Workshops with pillar drills and small mills change drills many times a day. A chuck with a loose key costs time, and a key left in the chuck is thrown out when the machine starts. These users need a keyless drill chuck that takes every straight-shank drill from 1 to 13 mm and that one person can close and open by hand, even where the machine's spindle turns freely. Large drills load the shank far harder than a hand can tighten, and they must not slip.

The chuck fits an existing arbor with a JT6 taper (ISO 239): 17.17 mm across at the chuck's rear face and 15.85 mm at 25.4 mm deep. The arbor carries both torque and feed force. The machine turns clockwise only, seen from above, with right-hand drills. Chips, dust and cutting oil fall on the chuck daily. It runs inside the machine's chuck guard, so nothing may stand proud of its outline. Wearing pieces must be replaceable in a workshop.

About 5,000 chucks a year are needed.

| Target or limit | Value |
|---|---|
| Shanks held | 1 to 13 mm, without change parts |
| Outside diameter | 55 mm at most |
| Length, at any setting | 115 mm at most |
| Mass | 1.2 kg at most |
| Drilling load, 13 mm drill | 10 N·m with 2 kN of feed, no slip |
| Small drills, 5 mm shank | hold 1.5 N·m after 3 N·m by hand |
| Hand torque to release after a 10 N·m cut | 5 N·m at most |
| Speed | up to 6,000 rpm |
| Run-out of a test pin, 50 mm from the grip | 0.08 mm at most |

## Design

**What a hand can't do**

Two cases pull apart. A 5 mm drill needs only what the hand gives. A 13 mm drill brings 10 N·m, twice what I expect from a hand. I take friction as 0.11 on oiled hard steel and 0.15 on a clean shank.

Collets grip well, but one collet spans about a millimetre, so 1 to 13 mm would take a dozen. That fails "without change parts". The second candidate has three inclined jaws with threaded backs, driven by a ring nut. Around a 13 mm passage that nut has a mean radius of about 15 mm. A 5 N·m hand then gives 5 / (0.015 × tan 7.7°) = 2.5 kN, which holds a 13 mm shank against about 5 N·m. That is half the cut.

So I let the cut do the tightening. A central screw pushes three jaws forward into a cone. The machine drives the nut, while the drill holds back jaws and screw. With a left-hand thread and clockwise running, that lag advances the screw and the grip rises with the torque.

**Screw and cone**

The screw is Tr10 × 2, left-hand. On its 9 mm mean diameter the helix angle is 4.0°, against a friction angle of about 6.5°, so the setting stays without a ratchet. A 3 mm pitch would make 6.4° and might creep open. The thrust at 5 N·m by hand is 5 / (0.0045 × tan 10.5°) = 6 kN. In a 10 N·m cut it is 12 kN.

The cone angle trades grip against length. The jaws move 6.37 mm radially. At 20° a side that takes 17.5 mm of stroke, and the stroke counts twice in the length: once ahead of the nut and once behind it. At 15° the stroke is 23.8 mm and the chuck grows to 116 mm, over the limit. At 30° the wedge is so weak that self-tightening starts only near 9 mm shanks. At 20° it starts near 6 mm, and the cone still releases freely, being steeper than the 14.8° of friction on cone and shank together. I take 20°.

**Closing the force loop**

The jaws push the hood forward. The hood pulls the shell, and the shell must pull on the body while turning on it. A plain thrust face at 16 mm radius would rub with 0.11 × 16 = 1.8 mm of friction arm, against 0.83 mm in the thread, so two thirds of the hand's effort would be lost. I use 25 loose 4 mm balls instead. They run between quarter-round races of 2.07 mm radius, in the body's flange and the shell's shoulder, and bear at 58°, so under thrust they also centre the sleeve. A ground 28 mm journal with 0.03 mm of play guides it behind the balls.

The sleeve is split into hood and shell, because jaws and guide must go in from the front. M44 × 1 pulls the two together, and a ground 44.5 mm register does the centring. At 80 N·m the joint has about 15 kN of preload (friction arm 5.4 mm), above the 12 kN that tries to part it.

**Moving three jaws alike**

A guide inside the hood carries the jaws in three stepped slots. A 4 mm dowel pin in a notch of the shell turns it. The jaws' feet sit in three T-slots in the spindle's head: the floors push them forward, and the lips draw them back. Sloping ledges in the guide lift them outward by the wings of their backs, so no springs are needed. The jaws close to 0.7 mm across and open to 13.4 mm.

The spindle's narrowest section is the 7.4 mm relief behind the head. Thrust gives 12,000 / 43 = 280 MPa and torque gives 126 MPa in shear, together about 350 MPa. Quenched and tempered 42CrMo4 yields at 750 MPa in this size, which covers a single load; fatigue at the relief's 1 mm fillet must still be worked out. Drilled 2.5 mm reliefs round the T-slots' inner corners, where the jaws bend the head.

To tighten on a free-turning machine, the other hand needs something fixed to the body. That is a knurled collar behind the shell. It also limits the shell's rearward float to 0.1 mm.

**Making it at 5,000 a year**

This volume suits bar work on CNC lathes and mills. Forging dies would save little, since nearly every working face is ground anyway.

- Hood: 42CrMo4, turned and knurled, with the cone hardened and ground. The thread stays tough and has a relief at its end. The smooth nose is laser-marked after blackening.
- Shell and body: 16MnCr5, turned, then case-hardened for the races. The shell's thread is left soft. The body's race, journal, collar seat and taper are ground in one holding, which run-out depends on.
- Spindle: turned, reliefs drilled, then T-slots milled; the thread is lapped with its own body.
- Guide: 42CrMo4, turned, with slots that are open at the front for a side-and-face cutter and run out in its arc.
- Jaws: 100Cr6, milled from flat bar, hardened, and ground in sets of three.
- Collar: C45, turned, knurled, drilled and tapped.

Balls, the 4 m6 × 8 dowel pin and an M5 × 8 cone-point set screw are bought.

**Assembly**

The shell stands nose up and the balls are bedded in grease on its race. Spindle and body are screwed together and lowered in. The collar goes on from behind, and its set screw, with thread lock, shuts the bearing. The pin is pressed into the guide, and the guide goes over the spindle's head with the pin in the notch. The jaws slide in from the side, and the hood is screwed on last. For service, the hood comes off and the jaws are changed as a set.

**Check against the brief**

- Shanks 1 to 13 mm: met, 0.7 to 13.4 mm across the lands.
- Diameter: met, 50 mm of 55. The set screw lies below the collar's rim.
- Length: met, 103.5 mm shut and 94 mm open, of 115.
- Mass: met by estimate, about 1.0 kg of 1.2.
- 10 N·m with 2 kN: met by calculation on a clean shank; an oily one, at 0.11, would hold only about 4 N·m beside the feed unless it rests on the spindle's head, and is to be tested. With feed taken off, 10 kN reaches the cone, which turns it into 19 kN on the shank, or 2.85 kN of friction. The feed uses 2 kN of that, which leaves √(2.85² − 2²) = 2.0 kN around the shank, or 13 N·m. The first bite, when feed comes before torque, is to be tested. Large drills must therefore be pushed home on the spindle's head before the jaws close, and a mark on the hood's nose, not in the model yet, is to say so: "8–13 mm: push home, then close". The head then takes the feed from the first bite on, and an oily shank holds 0.11 × 19 kN × 6.5 mm = 13.6 N·m.
- 5 mm shank: met by calculation. 3 N·m gives 3.6 kN of thrust and 6.9 kN on the shank, which holds 2.6 N·m, or 1.9 N·m when oily, against 1.5.
- Release: 12,000 × 0.0045 × tan 2.5° = 2.4 N·m of the 5 allowed, so met by calculation; to be tested after real cuts.
- 6,000 rpm: to be tested for balance. Each jaw of about 10 g pulls outward with some 50 N when open, small against its grip.
- Run-out: to be tested. The tolerances aim at 0.05 mm.
- JT6 socket: met, 17.17 to 15.85 mm over 25.4 mm. The feed alone wedges it to carry 2,000 × 0.00826 × 0.11 / (0.026 + 0.11) = 13 N·m. The open screw stops 3.1 mm short of the arbor.
- One person, free-turning spindle: not shown yet. One hand holds the collar, the other turns the hood, and neither is left to keep a large drill home. Closing onto a drill stood on the table must be tried.
- Wearing pieces: met. Jaws are changed as a set; spindle and body, and hood and shell, as pairs.
- Volume: the processes suit 5,000 a year.

These weak spots stay open. Shanks under about 6 mm, or 8 to 10 mm when oily, rely on the hand's tightening alone; their hold with oil and feed is to be tested. I estimate that the balls bear 19 kN before the races dent, so a snag at twice the rated torque can mark them. If the buyer wants that borne, balls and races must grow. The T-slot reliefs may see up to 680 MPa at 15 kN, an estimate too near the 750 MPa yield point. Before the test it must be worked out, with fatigue, and the head thickened if it falls short. Shut, the jaws stand 13 mm ahead of the cone that backs them, so the smallest drills have the least stiff support, which the run-out test must cover. There is no seal; narrow gaps alone keep chips from the balls. Whether they keep out daily dust and oil must be tested, and a seal added between shell and collar if they don't. The chuck must not run in reverse. One that has tightened too hard is freed with a hook spanner in the shell's holes. Where the machine's spindle turns freely, a hand on the collar can't hold against that, so the collar has a 6 mm hole for a second spanner. It lies opposite the set screw, whose own hole it balances. A pull of 20 N·m there puts 20 / 0.0122 = 1.6 kN on the set screw's point, or about 390 MPa on the 4.2 mm² that bears in the body's dimple.

design.py (build123d, millimetres) builds the pieces and their assembly, and ends with product, the parts list, where each made piece names the folder of its shop programs. Its other words: bodies: what moves as one, the first standing still; joins: how the copies of a body hold; joints: a tree, each at 0 in the pose drawn; holds_by: the pair that keeps a setting, or hand, or load; stops: copies that meet at the end of a range; loops: pins that close a linkage; couples: gears, screws, belts and cables; order: each copy with the way it comes from, and how far; show: about six seconds of the product at work; stands: false if it is held, hung or bolted down; mounted: what a wall, door or bench holds; along: threaded on before the wire is fixed; part_of: the larger machine; yearly: how many are made in a year; spec: the ratings, loads, sizes and flows of such a product; lead: screwed in along its way; tolerances: datums, sizes and fits that matter, by piece.

FILE: design.py
"""Self-tightening keyless drill chuck, 1 to 13 mm, JT6 socket.

Each piece but the balls, drive pin and set screw is drawn about the chuck's axis Z, with z = 0 on the hood's nose and the jaws shut.
"""
from math import cos, pi, radians, sin, sqrt, tan

from build123d import *


FIT = 0.03  # play of ground fits, off the shaft
ROOM = 0.2  # between faces that pass each other
CLEAR = 0.6  # between faces that must never touch
EDGE, FINE_EDGE = 0.5, 0.3  # chamfers of ends and mouths

# Diamond knurl, pitch and angle of DIN 82 RGE 1.2, pressed to half its full depth
KNURL_PITCH, KNURL_ANGLE, KNURL_DEPTH = 1.2, 30, 0.3
KNURL_SINK = 0.02  # of the tips under the nominal radius

# Hood
HOOD_D, HOOD_L, HOOD_EDGE = 50, 51.5, 0.8
NOSE_D, NOSE_L, NOSE_EDGE = 35, 20, 0.7
MOUTH_D, MOUTH_L = 23, 3.5
CONE_ANGLE = 20  # a side, as the jaws' backs slope
SLOPE = tan(radians(CONE_ANGLE))
CHAMBER_D = 42.9  # also the thread's core
THREAD_D, THREAD_PITCH, THREAD_START = 44, 1, 39.5  # M44 x 1, hood on shell, oiled and tightened to 80 N m
RELIEF_W, HOOD_RELIEF_D = 2, 44.4
HOOD_RELIEF_Z = THREAD_START - RELIEF_W
# A ground register centres the hood, and the soft thread only pulls it home; the two stay a pair
REGISTER_D, REGISTER_Z, REGISTER_FIT = 44.5, 48, 0.005
HOOD_THREAD_END = REGISTER_Z - ROOM

# Shell
SHELL_FRONT, SHELL_RELIEF_D = 34.5, 42.4  # a plain nose as wide as the relief keeps the notch out of the thread
SHELL_REAR = 83.9  # 0.1 of end play before the collar
BAND_D, BAND_REAR = 47.5, 64.5
NECK_D, NECK_FRONT, NECK_EDGE = 38, 69, 0.8
SPANNER_D, SPANNER_DEPTH, SPANNER_Z, SPANNER_HOLES = 6, 3.5, 58.5, 3

# Ball thrust bearing, 19 kN static: the balls bear at 58 degrees in two quarter-round races, and so centre the sleeve
JOURNAL_D, SHELL_BORE_D, BODY_RACE_Z = 28, 36.1, 56
BALL_D, BALLS, RACE_R = 4, 25, 2.07  # the races' wheel is dressed to this radius within 0.01
BALL_CIRCLE_D = (JOURNAL_D - FIT + SHELL_BORE_D) / 2
RACE_SHIFT = 2 * RACE_R - (SHELL_BORE_D - JOURNAL_D + FIT) / 2  # radially, between the races' centres
SHELL_RACE_Z = BODY_RACE_Z + 2 * RACE_R - sqrt((2 * RACE_R - BALL_D) ** 2 - RACE_SHIFT ** 2)
BALL_Z = (BODY_RACE_Z + SHELL_RACE_Z) / 2

# Jaws, ground three at a time and kept as a set
JAWS, STROKE = 3, 17.5  # from 0.7 shut to 13.4 open
JAW_TIP, JAW_HEEL = -9.5, 16
LAND_R = 0.35  # the gripping lands, shut
FLANK_SLOPE = tan(radians(180 / JAWS))
BACK_W, BACK_R, WING_T, RIB_W = 7, 10, 2.1, 4.95
BACK_REAR, HEEL_R = 12, 11
JAW_NECK_W, JAW_NECK_Z, FOOT_Z = 3, 11.5, 14

# Spindle
HEAD_D, HEAD_REAR = 22.8, 20.5
HEAD_FRONT = JAW_NECK_Z + ROOM
SCREW_D, SCREW_PITCH = 10, 2  # Tr10 x 2 left-hand, ISO 2904; screw and nut are hard, lapped together and run in a film of light oil
SCREW_L = STROKE + SCREW_D  # one diameter stays in the nut when shut
SCREW_RELIEF_D, SCREW_RELIEF_W, SCREW_RELIEF_R, SCREW_EDGE = 7.4, 2, 1, 1.3
THREAD_ANGLE, CREST_GAP, GROOVE_ROOT_W, BACKLASH = 30, 0.25, 0.6, 0.08
SCREW_ROOT_D = SCREW_D - SCREW_PITCH - 2 * CREST_GAP
GROOVE_Z = HEAD_REAR + 1.5  # where the screw's groove runs out into the relief
SCREW_START, SCREW_END = HEAD_REAR + SCREW_RELIEF_W + SCREW_EDGE, HEAD_REAR + SCREW_L
TEE_NECK_W, TEE_W, TEE_Z = JAW_NECK_W + ROOM, 6, FOOT_Z - ROOM
TEE_RELIEF_D, TEE_RELIEF_Z = 2.5, (TEE_Z + JAW_HEEL) / 2  # rounds the T-slots' corners, across which the jaws bend the head

# Jaw guide
GUIDE_D, GUIDE_REAR, GUIDE_FLOAT = 40, 51, 0.1
GUIDE_GAP = GUIDE_FLOAT * SLOPE  # the hood's cone steadies the guide's nose, but doesn't pinch the slots
PASSAGE_D, GUIDE_BORE_D, GUIDE_STEP_Z = 13.5, 23, 11
SLOT_W, SLOT_RUN_OUT_R = 5, 31.5  # a slot ends in the arc of its cutter and wheel, behind the open jaw
SLOT_CENTRE_R, SLOT_CENTRE_Z = 33.5, 13.5  # of that arc
LEDGE_W, LEDGE_DEPTH = 7.4, WING_T + 0.15
PIN_D, PIN_L, PIN_LEAD, PIN_LEAD_ANGLE, PIN_END_R = 4, 8, 0.63, 15, 0.32  # DIN 6325, m6
PIN_HOLE_D, PIN_VENT_D, PIN_Z, PIN_TOP_R = 3.98, 3.4, 37, 20.9  # the pin is pressed down to the step over the vent
NOTCH_W, NOTCH_END_Z = PIN_D + ROOM, PIN_Z + ROOM  # in the shell, to the centre of its round end

# Body
BODY_FRONT, BODY_REAR = HEAD_REAR + STROKE, 94
BOSS_D = GUIDE_BORE_D - CLEAR
FLANGE_D, FLANGE_FRONT = SHELL_BORE_D - CLEAR, GUIDE_REAR + CLEAR
TAPER_D, TAPER_SMALL_D, TAPER_L = 17.17, 15.85, 25.4  # JT6, ISO 239; bears on 80% of the plug gauge
SOCKET_RELIEF_D = 16.8
SOCKET_FLOOR_Z = SCREW_END + STROKE + 0.5  # the open screw ends under the floor, 3.1 short of the arbor
NUT_L, NUT_RELIEF_D = 15, 11
NUT_CORE_D, NUT_ROOT_D = SCREW_D - SCREW_PITCH, SCREW_D + 2 * CREST_GAP
DIMPLE_D, DIMPLE_DRAW = 4.5, 0.1  # 90 degrees; it lies ahead of the set screw, whose point draws the collar onto its shoulder

# Collar
COLLAR_D, COLLAR_FRONT, COLLAR_REAR, COLLAR_EDGE = 48, 84, 93, 1
COLLAR_BORE_D = 26  # it seats against the journal's end
SET_SCREW_D, SET_SCREW_PITCH, SET_SCREW_L, SET_SCREW_KEY, SET_SCREW_TIP_D = 5, 0.8, 8, 2.5, 1.25  # ISO 4027
SET_SCREW_POINT = (SET_SCREW_D - SET_SCREW_TIP_D) / 2
SET_SCREW_Z = (COLLAR_FRONT + COLLAR_REAR) / 2
DIMPLE_R = (COLLAR_BORE_D - FIT - DIMPLE_D) / 2  # of its apex

# How the pieces stand about the axis
JAW_ANGLE, SPANNER_ANGLE, COLLAR_ANGLE = 176, 99, 129
PIN_ANGLE = SPANNER_ANGLE - JAW_ANGLE + 360 / SPANNER_HOLES  # between two jaws, in line with a spanner hole
NUT_PHASE = 180 + JAW_ANGLE - COLLAR_ANGLE  # the nut's groove lies over the screw's crest
NUT_GROOVE_Z = BODY_FRONT + (GROOVE_Z - BODY_FRONT + SCREW_PITCH * NUT_PHASE / 360) % SCREW_PITCH


def cone_r(z):
    """Radius of the hood's inner cone at z."""
    return MOUTH_D / 2 + (z - MOUTH_L) * SLOPE


def cone_z(d):
    """Where the hood's inner cone is d across."""
    return MOUTH_L + (d - MOUTH_D) / 2 / SLOPE


# Tangent to the cone at its small end: x runs rearward along a jaw's path, z points outward.
RAMP = Plane(origin=(MOUTH_D / 2, 0, MOUTH_L), x_dir=(SLOPE, 0, 1), z_dir=(1, 0, -SLOPE))
THIRDS = [Rot(Z=k * 360 / JAWS) for k in range(JAWS)]
RAMPS = [place * RAMP.location for place in THIRDS]
PIN_SEAT = Rot(Z=PIN_ANGLE) * Pos(PIN_TOP_R - PIN_L, 0, PIN_Z) * Rot(Y=90)
SPANNER_PLACES = [Rot(Z=SPANNER_ANGLE - JAW_ANGLE + k * 360 / SPANNER_HOLES) * Pos(BAND_D / 2, 0, SPANNER_Z) * Rot(Y=90)
                  for k in range(SPANNER_HOLES)]
TEE_RELIEFS = [place * Pos(TEE_W / 2 / FLANK_SLOPE, side * TEE_W / 2, TEE_RELIEF_Z) * Rot(Y=90) for place in THIRDS for side in (-1, 1)]
JAW_OUTLINE = [(LAND_R, JAW_TIP), (cone_r(JAW_TIP), JAW_TIP), (cone_r(BACK_REAR), BACK_REAR),
               (HEEL_R, JAW_HEEL), (LAND_R, JAW_HEEL)]
NOSE_RIM_R = NOSE_D / 2 + NOSE_EDGE * (HOOD_D - NOSE_D) / 2 / NOSE_L
FROM_BASE = (Align.CENTER, Align.CENTER, Align.MIN)
FROM_TOP = (Align.CENTER, Align.CENTER, Align.MAX)


def corner(sketch, r, z):
    """The corner of a half section that lies at radius r and height z."""
    return sketch.vertices().sort_by_distance((r, z, 0))[0]


def knurled_bar(d, start, end):
    """A bar covered in pyramids from start to end, with their tips just under d."""
    teeth = round(pi * d * cos(radians(KNURL_ANGLE)) / KNURL_PITCH)
    rows = round((end - start) * 2 * sin(radians(KNURL_ANGLE)) / KNURL_PITCH)
    levels = [-1] + [start + k * (end - start) / rows for k in range(-1, rows + 2)]

    def node(i, k):  # tips and roots alternate round the bar and along it
        r = d / 2 - (KNURL_DEPTH if (i + k) % 2 else KNURL_SINK)
        return r * cos(pi * i / teeth), r * sin(pi * i / teeth), levels[k]

    facets = [[node(i, k) for i in range(2 * teeth)] for k in (0, len(levels) - 1)]
    for k in range(len(levels)):
        for i in range(k % 2, 2 * teeth, 2):
            facets += [[node(i, k), node(i + side, k), node(i, row)] for side in (-1, 1) for row in (k - 1, k + 1) if 0 <= row < len(levels)]
    return Solid(Shell([Face(Wire.make_polygon(facet)) for facet in facets]))


def screw_groove(root_d, root_w, open_d):
    """One left-hand turn of a trapezoidal thread's groove, rising from z = 0."""
    open_w = root_w + abs(open_d - root_d) * tan(radians(THREAD_ANGLE / 2))
    with BuildPart(mode=Mode.PRIVATE) as groove:
        with BuildLine():
            Helix(SCREW_PITCH, SCREW_PITCH, root_d / 2, lefthand=True)
        with BuildSketch(Plane.XZ):
            Polygon((root_d / 2, -root_w / 2), (open_d / 2, -open_w / 2), (open_d / 2, open_w / 2), (root_d / 2, root_w / 2), align=None)
        sweep(is_frenet=True)
    return groove.part


def make_hood():
    with BuildPart() as hood:
        with BuildSketch(Plane.XZ) as section:
            Polygon((MOUTH_D / 2, 0), (NOSE_D / 2 - NOSE_EDGE, 0), (NOSE_RIM_R, NOSE_EDGE), (HOOD_D / 2, NOSE_L),
                    (HOOD_D / 2, HOOD_L), (REGISTER_D / 2, HOOD_L), (REGISTER_D / 2, HOOD_THREAD_END),
                    (THREAD_D / 2, HOOD_THREAD_END), (THREAD_D / 2, THREAD_START),
                    (HOOD_RELIEF_D / 2, THREAD_START), (HOOD_RELIEF_D / 2, HOOD_RELIEF_Z),
                    (CHAMBER_D / 2, HOOD_RELIEF_Z), (CHAMBER_D / 2, cone_z(CHAMBER_D)), (MOUTH_D / 2, MOUTH_L), align=None)
            chamfer(corner(section, HOOD_D / 2, HOOD_L), HOOD_EDGE)
            chamfer(corner(section, MOUTH_D / 2, 0), ROOM)
            chamfer(corner(section, REGISTER_D / 2, HOOD_L), FINE_EDGE)
        revolve(axis=Axis.Z)
        add(knurled_bar(HOOD_D, NOSE_L, HOOD_L - HOOD_EDGE), mode=Mode.INTERSECT)
    return hood.part


def make_shell():
    pilot_r, nose_r = (REGISTER_D - REGISTER_FIT) / 2, SHELL_RELIEF_D / 2
    with BuildPart() as shell:
        with BuildSketch(Plane.XZ) as section:
            Polygon((SHELL_BORE_D / 2, SHELL_FRONT), (nose_r, SHELL_FRONT), (nose_r, THREAD_START),
                    (THREAD_D / 2, THREAD_START + THREAD_D / 2 - nose_r), (THREAD_D / 2, REGISTER_Z - RELIEF_W),
                    (nose_r, REGISTER_Z - RELIEF_W), (nose_r, REGISTER_Z), (pilot_r, REGISTER_Z), (pilot_r, HOOD_L), (BAND_D / 2, HOOD_L),
                    (BAND_D / 2, BAND_REAR), (NECK_D / 2, NECK_FRONT), (NECK_D / 2, SHELL_REAR), (JOURNAL_D / 2, SHELL_REAR),
                    (JOURNAL_D / 2, SHELL_RACE_Z), (SHELL_BORE_D / 2, SHELL_RACE_Z), align=None)
            fillet(corner(section, SHELL_BORE_D / 2, SHELL_RACE_Z), RACE_R)
            chamfer([corner(section, nose_r, SHELL_FRONT), corner(section, pilot_r, REGISTER_Z)], FINE_EDGE)
            chamfer(corner(section, NECK_D / 2, SHELL_REAR), NECK_EDGE)
            chamfer([corner(section, SHELL_BORE_D / 2, SHELL_FRONT), corner(section, JOURNAL_D / 2, SHELL_REAR),
                     corner(section, JOURNAL_D / 2, SHELL_RACE_Z), corner(section, BAND_D / 2, BAND_REAR)], EDGE)
        revolve(axis=Axis.Z)
        # blind holes for a hook spanner
        with Locations(*SPANNER_PLACES):
            Cylinder(SPANNER_D / 2, SPANNER_DEPTH, align=FROM_TOP, mode=Mode.SUBTRACT)
        # notch for the drive pin
        with BuildSketch(Plane.YZ.rotated((0, 0, PIN_ANGLE))):
            SlotCenterPoint((0, SHELL_FRONT), (0, NOTCH_END_Z), NOTCH_W)
        extrude(amount=THREAD_D, mode=Mode.SUBTRACT)
    return shell.part


def make_body():
    journal_r, seat_r, taper_end = (JOURNAL_D - FIT) / 2, (COLLAR_BORE_D - FIT) / 2, BODY_REAR - TAPER_L
    groove = screw_groove(NUT_ROOT_D, GROOVE_ROOT_W, NUT_CORE_D - ROOM)
    with BuildPart() as body:
        with BuildSketch(Plane.XZ) as section:
            Polygon((NUT_CORE_D / 2, BODY_FRONT), (BOSS_D / 2, BODY_FRONT), (BOSS_D / 2, FLANGE_FRONT), (FLANGE_D / 2, FLANGE_FRONT),
                    (FLANGE_D / 2, BODY_RACE_Z), (journal_r, BODY_RACE_Z), (journal_r, COLLAR_FRONT),
                    (seat_r, COLLAR_FRONT), (seat_r, BODY_REAR), (TAPER_D / 2, BODY_REAR),
                    (TAPER_SMALL_D / 2, taper_end), (SOCKET_RELIEF_D / 2, taper_end), (SOCKET_RELIEF_D / 2, SOCKET_FLOOR_Z),
                    (NUT_RELIEF_D / 2, SOCKET_FLOOR_Z), (NUT_RELIEF_D / 2, BODY_FRONT + NUT_L),
                    (NUT_CORE_D / 2, BODY_FRONT + NUT_L), align=None)
            fillet(corner(section, BOSS_D / 2, FLANGE_FRONT), EDGE)
            chamfer(corner(section, NUT_CORE_D / 2, BODY_FRONT), (NUT_RELIEF_D - NUT_CORE_D) / 2)
            fillet(corner(section, journal_r, BODY_RACE_Z), RACE_R)
            chamfer([corner(section, BOSS_D / 2, BODY_FRONT), corner(section, FLANGE_D / 2, FLANGE_FRONT),
                     corner(section, seat_r, BODY_REAR), corner(section, TAPER_D / 2, BODY_REAR)], EDGE)
            chamfer(corner(section, journal_r, COLLAR_FRONT), FINE_EDGE)
        revolve(axis=Axis.Z)
        for k in range(-1, NUT_L // SCREW_PITCH + 1):
            with Locations((0, 0, NUT_GROOVE_Z + k * SCREW_PITCH)):
                add(groove, mode=Mode.SUBTRACT)
        # dimple for the collar's set screw
        with Locations(Pos(DIMPLE_R, 0, SET_SCREW_Z - DIMPLE_DRAW) * Rot(Y=90)):
            Cone(0, DIMPLE_D, DIMPLE_D, align=FROM_BASE, mode=Mode.SUBTRACT)
    return body.part


def make_spindle():
    groove = screw_groove(SCREW_ROOT_D, GROOVE_ROOT_W + BACKLASH, SCREW_D + ROOM)
    with BuildPart() as spindle:
        with BuildSketch(Plane.XZ) as section:
            Polygon((0, HEAD_FRONT), (HEAD_D / 2, HEAD_FRONT), (HEAD_D / 2, HEAD_REAR), (SCREW_RELIEF_D / 2, HEAD_REAR),
                    (SCREW_RELIEF_D / 2, HEAD_REAR + SCREW_RELIEF_W), (SCREW_D / 2, SCREW_START), (SCREW_D / 2, SCREW_END),
                    (0, SCREW_END), align=None)
            chamfer([corner(section, HEAD_D / 2, HEAD_FRONT), corner(section, HEAD_D / 2, HEAD_REAR)], EDGE)
            chamfer(corner(section, SCREW_D / 2, SCREW_END), SCREW_EDGE)
            fillet(corner(section, SCREW_RELIEF_D / 2, HEAD_REAR), SCREW_RELIEF_R)
        revolve(axis=Axis.Z)
        for k in range(round(SCREW_L / SCREW_PITCH)):
            with Locations((0, 0, GROOVE_Z + k * SCREW_PITCH)):
                add(groove, mode=Mode.SUBTRACT)
        # three T-slots that meet on the axis
        for width, top in ((TEE_NECK_W, HEAD_FRONT), (TEE_W, TEE_Z)):
            with BuildSketch(Plane.XY.offset(top)):
                with PolarLocations(HEAD_D / 2, JAWS):
                    Rectangle(HEAD_D, width)
            extrude(amount=JAW_HEEL - top, mode=Mode.SUBTRACT)
        # a round relief along each side of them, in to where it meets its neighbour
        with Locations(*TEE_RELIEFS):
            Cylinder(TEE_RELIEF_D / 2, HEAD_D / 2, align=FROM_BASE, mode=Mode.SUBTRACT)
    return spindle.part


def make_jaw_guide():
    spigot_r = (SHELL_BORE_D - FIT) / 2
    with BuildPart() as guide:
        with BuildSketch(Plane.XZ) as section:
            Polygon((PASSAGE_D / 2, MOUTH_L), (MOUTH_D / 2 - GUIDE_GAP, MOUTH_L), (GUIDE_D / 2, cone_z(GUIDE_D + 2 * GUIDE_GAP)),
                    (GUIDE_D / 2, SHELL_FRONT), (spigot_r, SHELL_FRONT), (spigot_r, GUIDE_REAR), (GUIDE_BORE_D / 2, GUIDE_REAR),
                    (GUIDE_BORE_D / 2, GUIDE_STEP_Z), (PASSAGE_D / 2, GUIDE_STEP_Z), align=None)
            chamfer([corner(section, PASSAGE_D / 2, MOUTH_L), corner(section, spigot_r, GUIDE_REAR),
                     corner(section, GUIDE_BORE_D / 2, GUIDE_REAR)], EDGE)
        revolve(axis=Axis.Z)
        # a slot for each jaw's rib
        with BuildSketch(*[place * Plane.XZ.location for place in THIRDS]):
            SlotCenterPoint((SLOT_CENTRE_R, 0), (SLOT_CENTRE_R, SLOT_CENTRE_Z), 2 * SLOT_RUN_OUT_R)
        extrude(amount=SLOT_W / 2, both=True, mode=Mode.SUBTRACT)
        # ledges that carry its wings
        with BuildSketch(*RAMPS):
            Rectangle(2 * GUIDE_REAR, LEDGE_W)
        extrude(amount=-LEDGE_DEPTH, mode=Mode.SUBTRACT)
        # the drive pin's hole
        with Locations(PIN_SEAT):
            Cylinder(PIN_HOLE_D / 2, PIN_L, align=FROM_BASE, mode=Mode.SUBTRACT)
            Cylinder(PIN_VENT_D / 2, PIN_L, mode=Mode.SUBTRACT)
    return guide.part


def make_jaw():
    with BuildPart() as jaw:
        with BuildSketch(Plane.XZ):
            Polygon(*JAW_OUTLINE, align=None)
        extrude(amount=BACK_W / 2, both=True)
        # the back is rounded tighter than the cone's small end
        with Locations(RAMP.offset(-BACK_R)):
            Cylinder(BACK_R, 2 * HOOD_L, rotation=(0, 90, 0), mode=Mode.INTERSECT)
        # the rib under the wings
        with BuildSketch(RAMP.offset(-WING_T)):
            with GridLocations(0, RIB_W + BACK_W, 1, 2):
                Rectangle(2 * HOOD_L, BACK_W)
        extrude(amount=-2 * BACK_R, mode=Mode.SUBTRACT)
        # the neck over the foot
        with BuildSketch(Plane.XY.offset(JAW_NECK_Z)):
            with GridLocations(0, JAW_NECK_W + BACK_W, 1, 2):
                Rectangle(HOOD_D, BACK_W)
        extrude(amount=FOOT_Z - JAW_NECK_Z, mode=Mode.SUBTRACT)
        # flanks at 120 degrees, each side of the gripping land
        with BuildSketch(Plane.XY.offset(JAW_TIP)):
            Polygon((0, 0), (HOOD_D, -HOOD_D * FLANK_SLOPE), (HOOD_D, HOOD_D * FLANK_SLOPE), align=None)
        extrude(amount=JAW_HEEL - JAW_TIP, mode=Mode.INTERSECT)
    return jaw.part


def make_collar():
    with BuildPart() as collar:
        with BuildSketch(Plane.XZ) as section:
            Polygon((COLLAR_BORE_D / 2, COLLAR_FRONT), (COLLAR_D / 2, COLLAR_FRONT), (COLLAR_D / 2, COLLAR_REAR),
                    (COLLAR_BORE_D / 2, COLLAR_REAR), align=None)
            chamfer(section.vertices().group_by(Axis.X)[-1], COLLAR_EDGE)
            chamfer(section.vertices().group_by(Axis.X)[0], FINE_EDGE)
        revolve(axis=Axis.Z)
        add(knurled_bar(COLLAR_D, COLLAR_FRONT + COLLAR_EDGE, COLLAR_REAR - COLLAR_EDGE), mode=Mode.INTERSECT)
        with Locations(Pos(Z=SET_SCREW_Z) * Rot(Y=90)):
            Cylinder(SET_SCREW_D / 2, COLLAR_D / 2, align=FROM_BASE, mode=Mode.SUBTRACT)
        # blind hole for a second hook spanner, opposite the set screw
        with Locations(Pos(-COLLAR_D / 2, 0, SET_SCREW_Z) * Rot(Y=-90)):
            Cylinder(SPANNER_D / 2, SPANNER_DEPTH, align=FROM_TOP, mode=Mode.SUBTRACT)
    return collar.part


def make_ball():
    with BuildPart() as ball:
        Sphere(BALL_D / 2)
    return ball.part


def make_drive_pin():
    with BuildPart() as pin:
        with Locations((0, 0, PIN_LEAD)):
            Cylinder(PIN_D / 2, PIN_L - PIN_LEAD, align=FROM_BASE)
        fillet(pin.edges().sort_by(Axis.Z)[-1], PIN_END_R)
        Cone(PIN_D / 2 - PIN_LEAD * tan(radians(PIN_LEAD_ANGLE)), PIN_D / 2, PIN_LEAD, align=FROM_BASE)
    return pin.part


def make_set_screw():
    with BuildPart() as screw:
        Cylinder(SET_SCREW_D / 2, SET_SCREW_L, align=FROM_TOP)
        chamfer(screw.edges().sort_by(Axis.Z)[0], SET_SCREW_POINT)
        with BuildSketch():
            RegularPolygon(SET_SCREW_KEY / 2, 6, major_radius=False)
        extrude(amount=-SET_SCREW_KEY, mode=Mode.SUBTRACT)
    return screw.part


CHUCK = Plane(origin=(0, 0, HOOD_D / 2), x_dir=(0, 1, 0), z_dir=(1, 0, 0)).location
SLEEVE = CHUCK * Rot(Z=JAW_ANGLE)
REAR = CHUCK * Rot(Z=COLLAR_ANGLE)
JAW_PLACES = [SLEEVE * place for place in THIRDS]
PIN_PLACE = SLEEVE * PIN_SEAT
SET_SCREW_PLACE = REAR * Pos(DIMPLE_R + DIMPLE_DRAW + SET_SCREW_TIP_D / 2 + SET_SCREW_L, 0, SET_SCREW_Z) * Rot(Y=90)

if __name__ == "__main__":
    jaw, ball = make_jaw(), make_ball()
    assembly = Compound(children=[
        REAR * make_body(),  # Body-1
        REAR * make_collar(),  # Collar-1
        SET_SCREW_PLACE * make_set_screw(),  # Set screw, thread lock-1
        *[REAR * Pos(Z=BALL_Z) * place * ball for place in PolarLocations(BALL_CIRCLE_D / 2, BALLS)],  # Ball
        SLEEVE * make_shell(),  # Shell-1
        SLEEVE * make_hood(),  # Hood-1
        SLEEVE * make_jaw_guide(),  # Jaw guide-1
        PIN_PLACE * make_drive_pin(),  # Drive pin-1
        SLEEVE * make_spindle(),  # Spindle-1
        *[place * jaw for place in JAW_PLACES],  # Jaw
    ])


def point(place, *xyz):
    return list((place * Pos(*xyz)).position)


def way(place, *xyz):
    return list(((place * Pos(*xyz)).position - place.position).normalized())


def thread(male, d, pitch, start, end):
    return [{"male": male, "d": d, "pitch": pitch, "from": [0, 0, start], "to": [0, 0, end]}]


def limits(datums, *features):
    return {"general": "ISO 2768-mK", "datums": datums, "features": list(features)}


def sized(at, size, **more):
    return {"at": at, "size": size, **more}


def placed(at, within):
    return {"at": at, "place": within}


OPEN = 360 * STROKE / SCREW_PITCH  # degrees of the hood from shut to open
FORWARD, REARWARD = [-1, 0, 0], [1, 0, 0]
BALL_COPIES = [f"Ball-{k}" for k in range(1, BALLS + 1)]
NUMBERED_JAWS = list(enumerate(JAW_PLACES, 1))

product = {
    "name": "Keyless drill chuck 1-13 mm, JT6",
    "yearly": 5000,
    "part_of": "pillar drill",
    "stands": False,
    "mounted": ["Body-1"],  # wedged on the machine's arbor
    "pieces": {
        "Hood": {"folder": "hood", "material": "alloy steel 42CrMo4", "finish": "blackened steel",
                 "threads": thread(False, THREAD_D, THREAD_PITCH, THREAD_START, HOOD_THREAD_END)},
        "Shell": {"folder": "shell", "material": "case-hardening steel 16MnCr5", "finish": "blackened steel",
                  "threads": thread(True, THREAD_D, THREAD_PITCH, THREAD_START, REGISTER_Z - RELIEF_W)},
        "Body": {"folder": "body", "material": "case-hardening steel 16MnCr5", "finish": "steel"},
        "Spindle": {"folder": "spindle", "material": "alloy steel 42CrMo4", "finish": "steel"},
        "Jaw guide": {"folder": "jaw_guide", "material": "alloy steel 42CrMo4", "finish": "steel"},
        "Jaw": {"folder": "jaw", "material": "bearing steel 100Cr6", "finish": "steel"},
        "Collar": {"folder": "collar", "material": "steel C45", "finish": "blackened steel"},
        "Ball": {"bought": f"BALL {BALL_D}"},
        "Drive pin": {"bought": f"hardened dowel pin {PIN_D} m6 x {PIN_L}, steel, DIN 6325", "material": "hardened steel, 60 HRC",
                      "finish": "ground steel", "grams": 0.8},
        "Set screw, thread lock": {"bought": f"set screw with cone point M{SET_SCREW_D} x {SET_SCREW_L}, ISO 4027",
                                   "material": "hardened steel, 45H", "finish": "blackened steel", "grams": 0.9,
                                   "threads": thread(True, SET_SCREW_D, SET_SCREW_PITCH, 0, SET_SCREW_POINT - SET_SCREW_L)},
    },
    "bodies": {
        "body": ["Body-1", "Collar-1", "Set screw, thread lock-1", *BALL_COPIES],  # the balls roll at about half the hood's speed
        "sleeve": ["Shell-1", "Hood-1", "Jaw guide-1", "Drive pin-1"],  # the pinned guide floats 0.1 along the axis
        "spindle": ["Spindle-1"],
        **{f"jaw {k}": [f"Jaw-{k}"] for k, _ in NUMBERED_JAWS},
    },
    "joins": [["Drive pin-1", "Jaw guide-1", "press"]],
    "joints": [
        {"name": "hood", "type": "hinge", "on": "body", "moves": "sleeve", "at": point(CHUCK, 0, 0, NECK_FRONT),
         "axis": FORWARD, "range": [0, OPEN], "holds_by": ["Spindle-1", "Body-1"]},  # the 4 degree thread locks itself: oiled, it rubs at 6 to 7
        {"name": "feed", "type": "slide", "on": "sleeve", "moves": "spindle", "at": point(CHUCK, 0, 0, HEAD_REAR),
         "axis": REARWARD, "range": [0, STROKE]},
        *[{"name": f"jaw {k}", "type": "slide", "on": "sleeve", "moves": f"jaw {k}", "at": point(place, MOUTH_D / 2, 0, MOUTH_L),
           "axis": way(place, SLOPE, 0, 1), "range": [0, STROKE / cos(radians(CONE_ANGLE))]} for k, place in NUMBERED_JAWS],
    ],
    "couples": [{"follows": "feed", "drive": "hood", "ratio": SCREW_PITCH / 360, "between": ["Spindle-1", "Body-1"], "left": True}],
    "loops": [{"type": "slot", "between": ["spindle", f"jaw {k}"], "at": point(place, TEE_W / 2, 0, (FOOT_Z + JAW_HEEL) / 2),
               "axis": way(place, 0, 1, 0), "along": way(place, 1, 0, 0)} for k, place in NUMBERED_JAWS],
    "stops": [{"joint": "feed", "at": 0, "between": ["Jaw-1", "Jaw-2"]},
              {"joint": "feed", "at": STROKE, "between": ["Spindle-1", "Body-1"]}],
    "order": [
        {"put": ["Shell-1"]},  # stands nose up
        *[{"put": [ball], "from": FORWARD, "travel": 30} for ball in BALL_COPIES],  # bedded in grease
        {"group": "screw", "steps": [{"put": ["Body-1"]}, {"put": ["Spindle-1"], "from": FORWARD, "travel": 15, "lead": -SCREW_PITCH,
                                                           "at": point(CHUCK, 0, 0, BODY_FRONT)}]},
        {"put": ["@screw"], "from": FORWARD, "travel": 65},
        {"put": ["Collar-1"], "from": REARWARD, "travel": 12},  # shuts the bearing
        {"put": ["Set screw, thread lock-1"], "from": way(SET_SCREW_PLACE, 0, 0, 1), "travel": 14},
        {"group": "guide", "steps": [{"put": ["Jaw guide-1"]},
                                     {"put": ["Drive pin-1"], "from": way(PIN_PLACE, 0, 0, 1), "travel": 10}]},
        {"put": ["@guide"], "from": FORWARD, "travel": 45},
        *[{"put": [f"Jaw-{k}"], "from": way(place, 1, 0, 0), "travel": 25} for k, place in NUMBERED_JAWS],
        {"put": ["Hood-1"], "from": FORWARD, "travel": 65},  # screwed on over the last 8 mm
    ],
    "show": [{"move": {"hood": OPEN}, "seconds": 3}, {"move": {"hood": 0}, "seconds": 3}],
    # Together these hold a test pin's run-out to 0.05. A cone's band holds over its whole length, and so limits its angle.
    "tolerances": {
        "Body": limits(
            [[FLANGE_D / 2 - 1, 0, BODY_RACE_Z], [(JOURNAL_D - FIT) / 2, 0, NECK_FRONT]],
            sized([(JOURNAL_D - FIT) / 2, 0, NECK_FRONT], "h5", ra=0.4),
            sized([(TAPER_D + TAPER_SMALL_D) / 4, 0, BODY_REAR - TAPER_L / 2], [0, 0.015], position=0.01, ra=0.4),  # JT6 socket
            sized([-(COLLAR_BORE_D - FIT) / 2, 0, SET_SCREW_Z], "h6"),
            placed([COLLAR_BORE_D / 2 + EDGE, 0, COLLAR_FRONT], 0.02),
            placed([BOSS_D / 2 - 1, 0, BODY_FRONT], 0.1), placed([FLANGE_D / 2 - 1, 0, FLANGE_FRONT], 0.1)),
        "Shell": limits(
            [[BAND_D / 2 - EDGE, 0, HOOD_L], [JOURNAL_D / 2, 0, NECK_FRONT]],
            sized([JOURNAL_D / 2, 0, NECK_FRONT], "H5", ra=0.4),
            sized([SHELL_BORE_D / 2, 0, HOOD_L], "H6", position=0.01),
            sized([(REGISTER_D - REGISTER_FIT) / 2, 0, HOOD_L - 1], "h5", position=0.01),
            placed([SHELL_BORE_D / 2 + 1, 0, SHELL_FRONT], 0.02), placed([JOURNAL_D / 2 + 1, 0, SHELL_RACE_Z], 0.02),
            placed([JOURNAL_D / 2 + 1, 0, SHELL_REAR], 0.02)),
        "Hood": limits(
            [[BAND_D / 2 - EDGE, 0, HOOD_L], [REGISTER_D / 2, 0, HOOD_L - 1]],
            sized([REGISTER_D / 2, 0, HOOD_L - 1], "H5"),
            sized([cone_r(BACK_REAR), 0, BACK_REAR], [0, 0.02], position=0.01, ra=0.4)),  # the cone
        # the pin's hole lies behind the hardened zone and stays as reamed
        "Jaw guide": limits(
            [[1 - GUIDE_D / 2, 0, SHELL_FRONT], [(FIT - SHELL_BORE_D) / 2, 0, REGISTER_Z]],
            sized([(FIT - SHELL_BORE_D) / 2, 0, REGISTER_Z], "h6"),
            sized([GUIDE_GAP - cone_r(BACK_REAR), 0, BACK_REAR], [-0.02, 0], position=0.01),  # the cone
            sized([-GUIDE_BORE_D / 2, 0, HEAD_REAR], "H9", position=0.05),
            sized(point(PIN_SEAT, 0, 0, PIN_L / 4), "H7", d=PIN_HOLE_D),
            *[placed(point(ramp, HEAD_REAR, side * SLOT_W / 2, -SLOT_W), 0.01) for ramp in RAMPS for side in (-1, 1)],
            *[placed(point(ramp, HEAD_REAR, (SLOT_W + LEDGE_W) / 4, -LEDGE_DEPTH), 0.04) for ramp in RAMPS]),
        "Jaw": limits(
            [[cone_r(0), 0, 0], [HEEL_R / 2, 0, JAW_HEEL]],
            placed([LAND_R, 0, 0], 0.005), placed([HEEL_R / 2, 0, JAW_HEEL], 0.01),
            *[placed([HEEL_R / 2, side * RIB_W / 2, MOUTH_L], 0.01) for side in (-1, 1)],
            *[placed([HEEL_R / 2, side * JAW_NECK_W / 2, JAW_NECK_Z + 1], 0.04) for side in (-1, 1)],
            placed(point(RAMP.location, 0, (RIB_W + BACK_W) / 4, -WING_T), 0.04)),
        "Spindle": limits(
            [[HEAD_D / 2 - 1, 0, HEAD_REAR], [-HEAD_D / 2, 0, JAW_HEEL + 1]],
            sized([-HEAD_D / 2, 0, JAW_HEEL + 1], "h9"),
            placed([HEEL_R / 2, 0, JAW_HEEL], 0.02),  # the three floors are one face, cut in one pass
            *[placed([HEEL_R / 2, side * TEE_NECK_W / 2, HEAD_FRONT + 1], 0.04) for side in (-1, 1)]),
        "Collar": limits(
            [[NECK_D / 2, 0, COLLAR_FRONT], [-COLLAR_BORE_D / 2, 0, SET_SCREW_Z]],
            sized([-COLLAR_BORE_D / 2, 0, SET_SCREW_Z], "H7"),
            {"at": [NECK_D / 2, 0, SET_SCREW_Z], "d": SET_SCREW_D, "position": 0.1}),
    },
    "spec": {
        "size": [BODY_REAR - JAW_TIP, HOOD_D, HOOD_D], "grams": 1000, "rpm": 7000, "runout": 0.05,
        "mates": [["Body-1", "JT6 chuck"]],
        "work": [{"drive": "hood", "by": "hand", "out": "feed", "travel": STROKE, "newtons": 3000}],
        "loads": [{"joint": "hood", "newton_metres": 12},
                  {"on": "Spindle-1", "newtons": 2500, "way": REARWARD, "at": point(CHUCK, 0, 0, JAW_HEEL)}],
    },
}
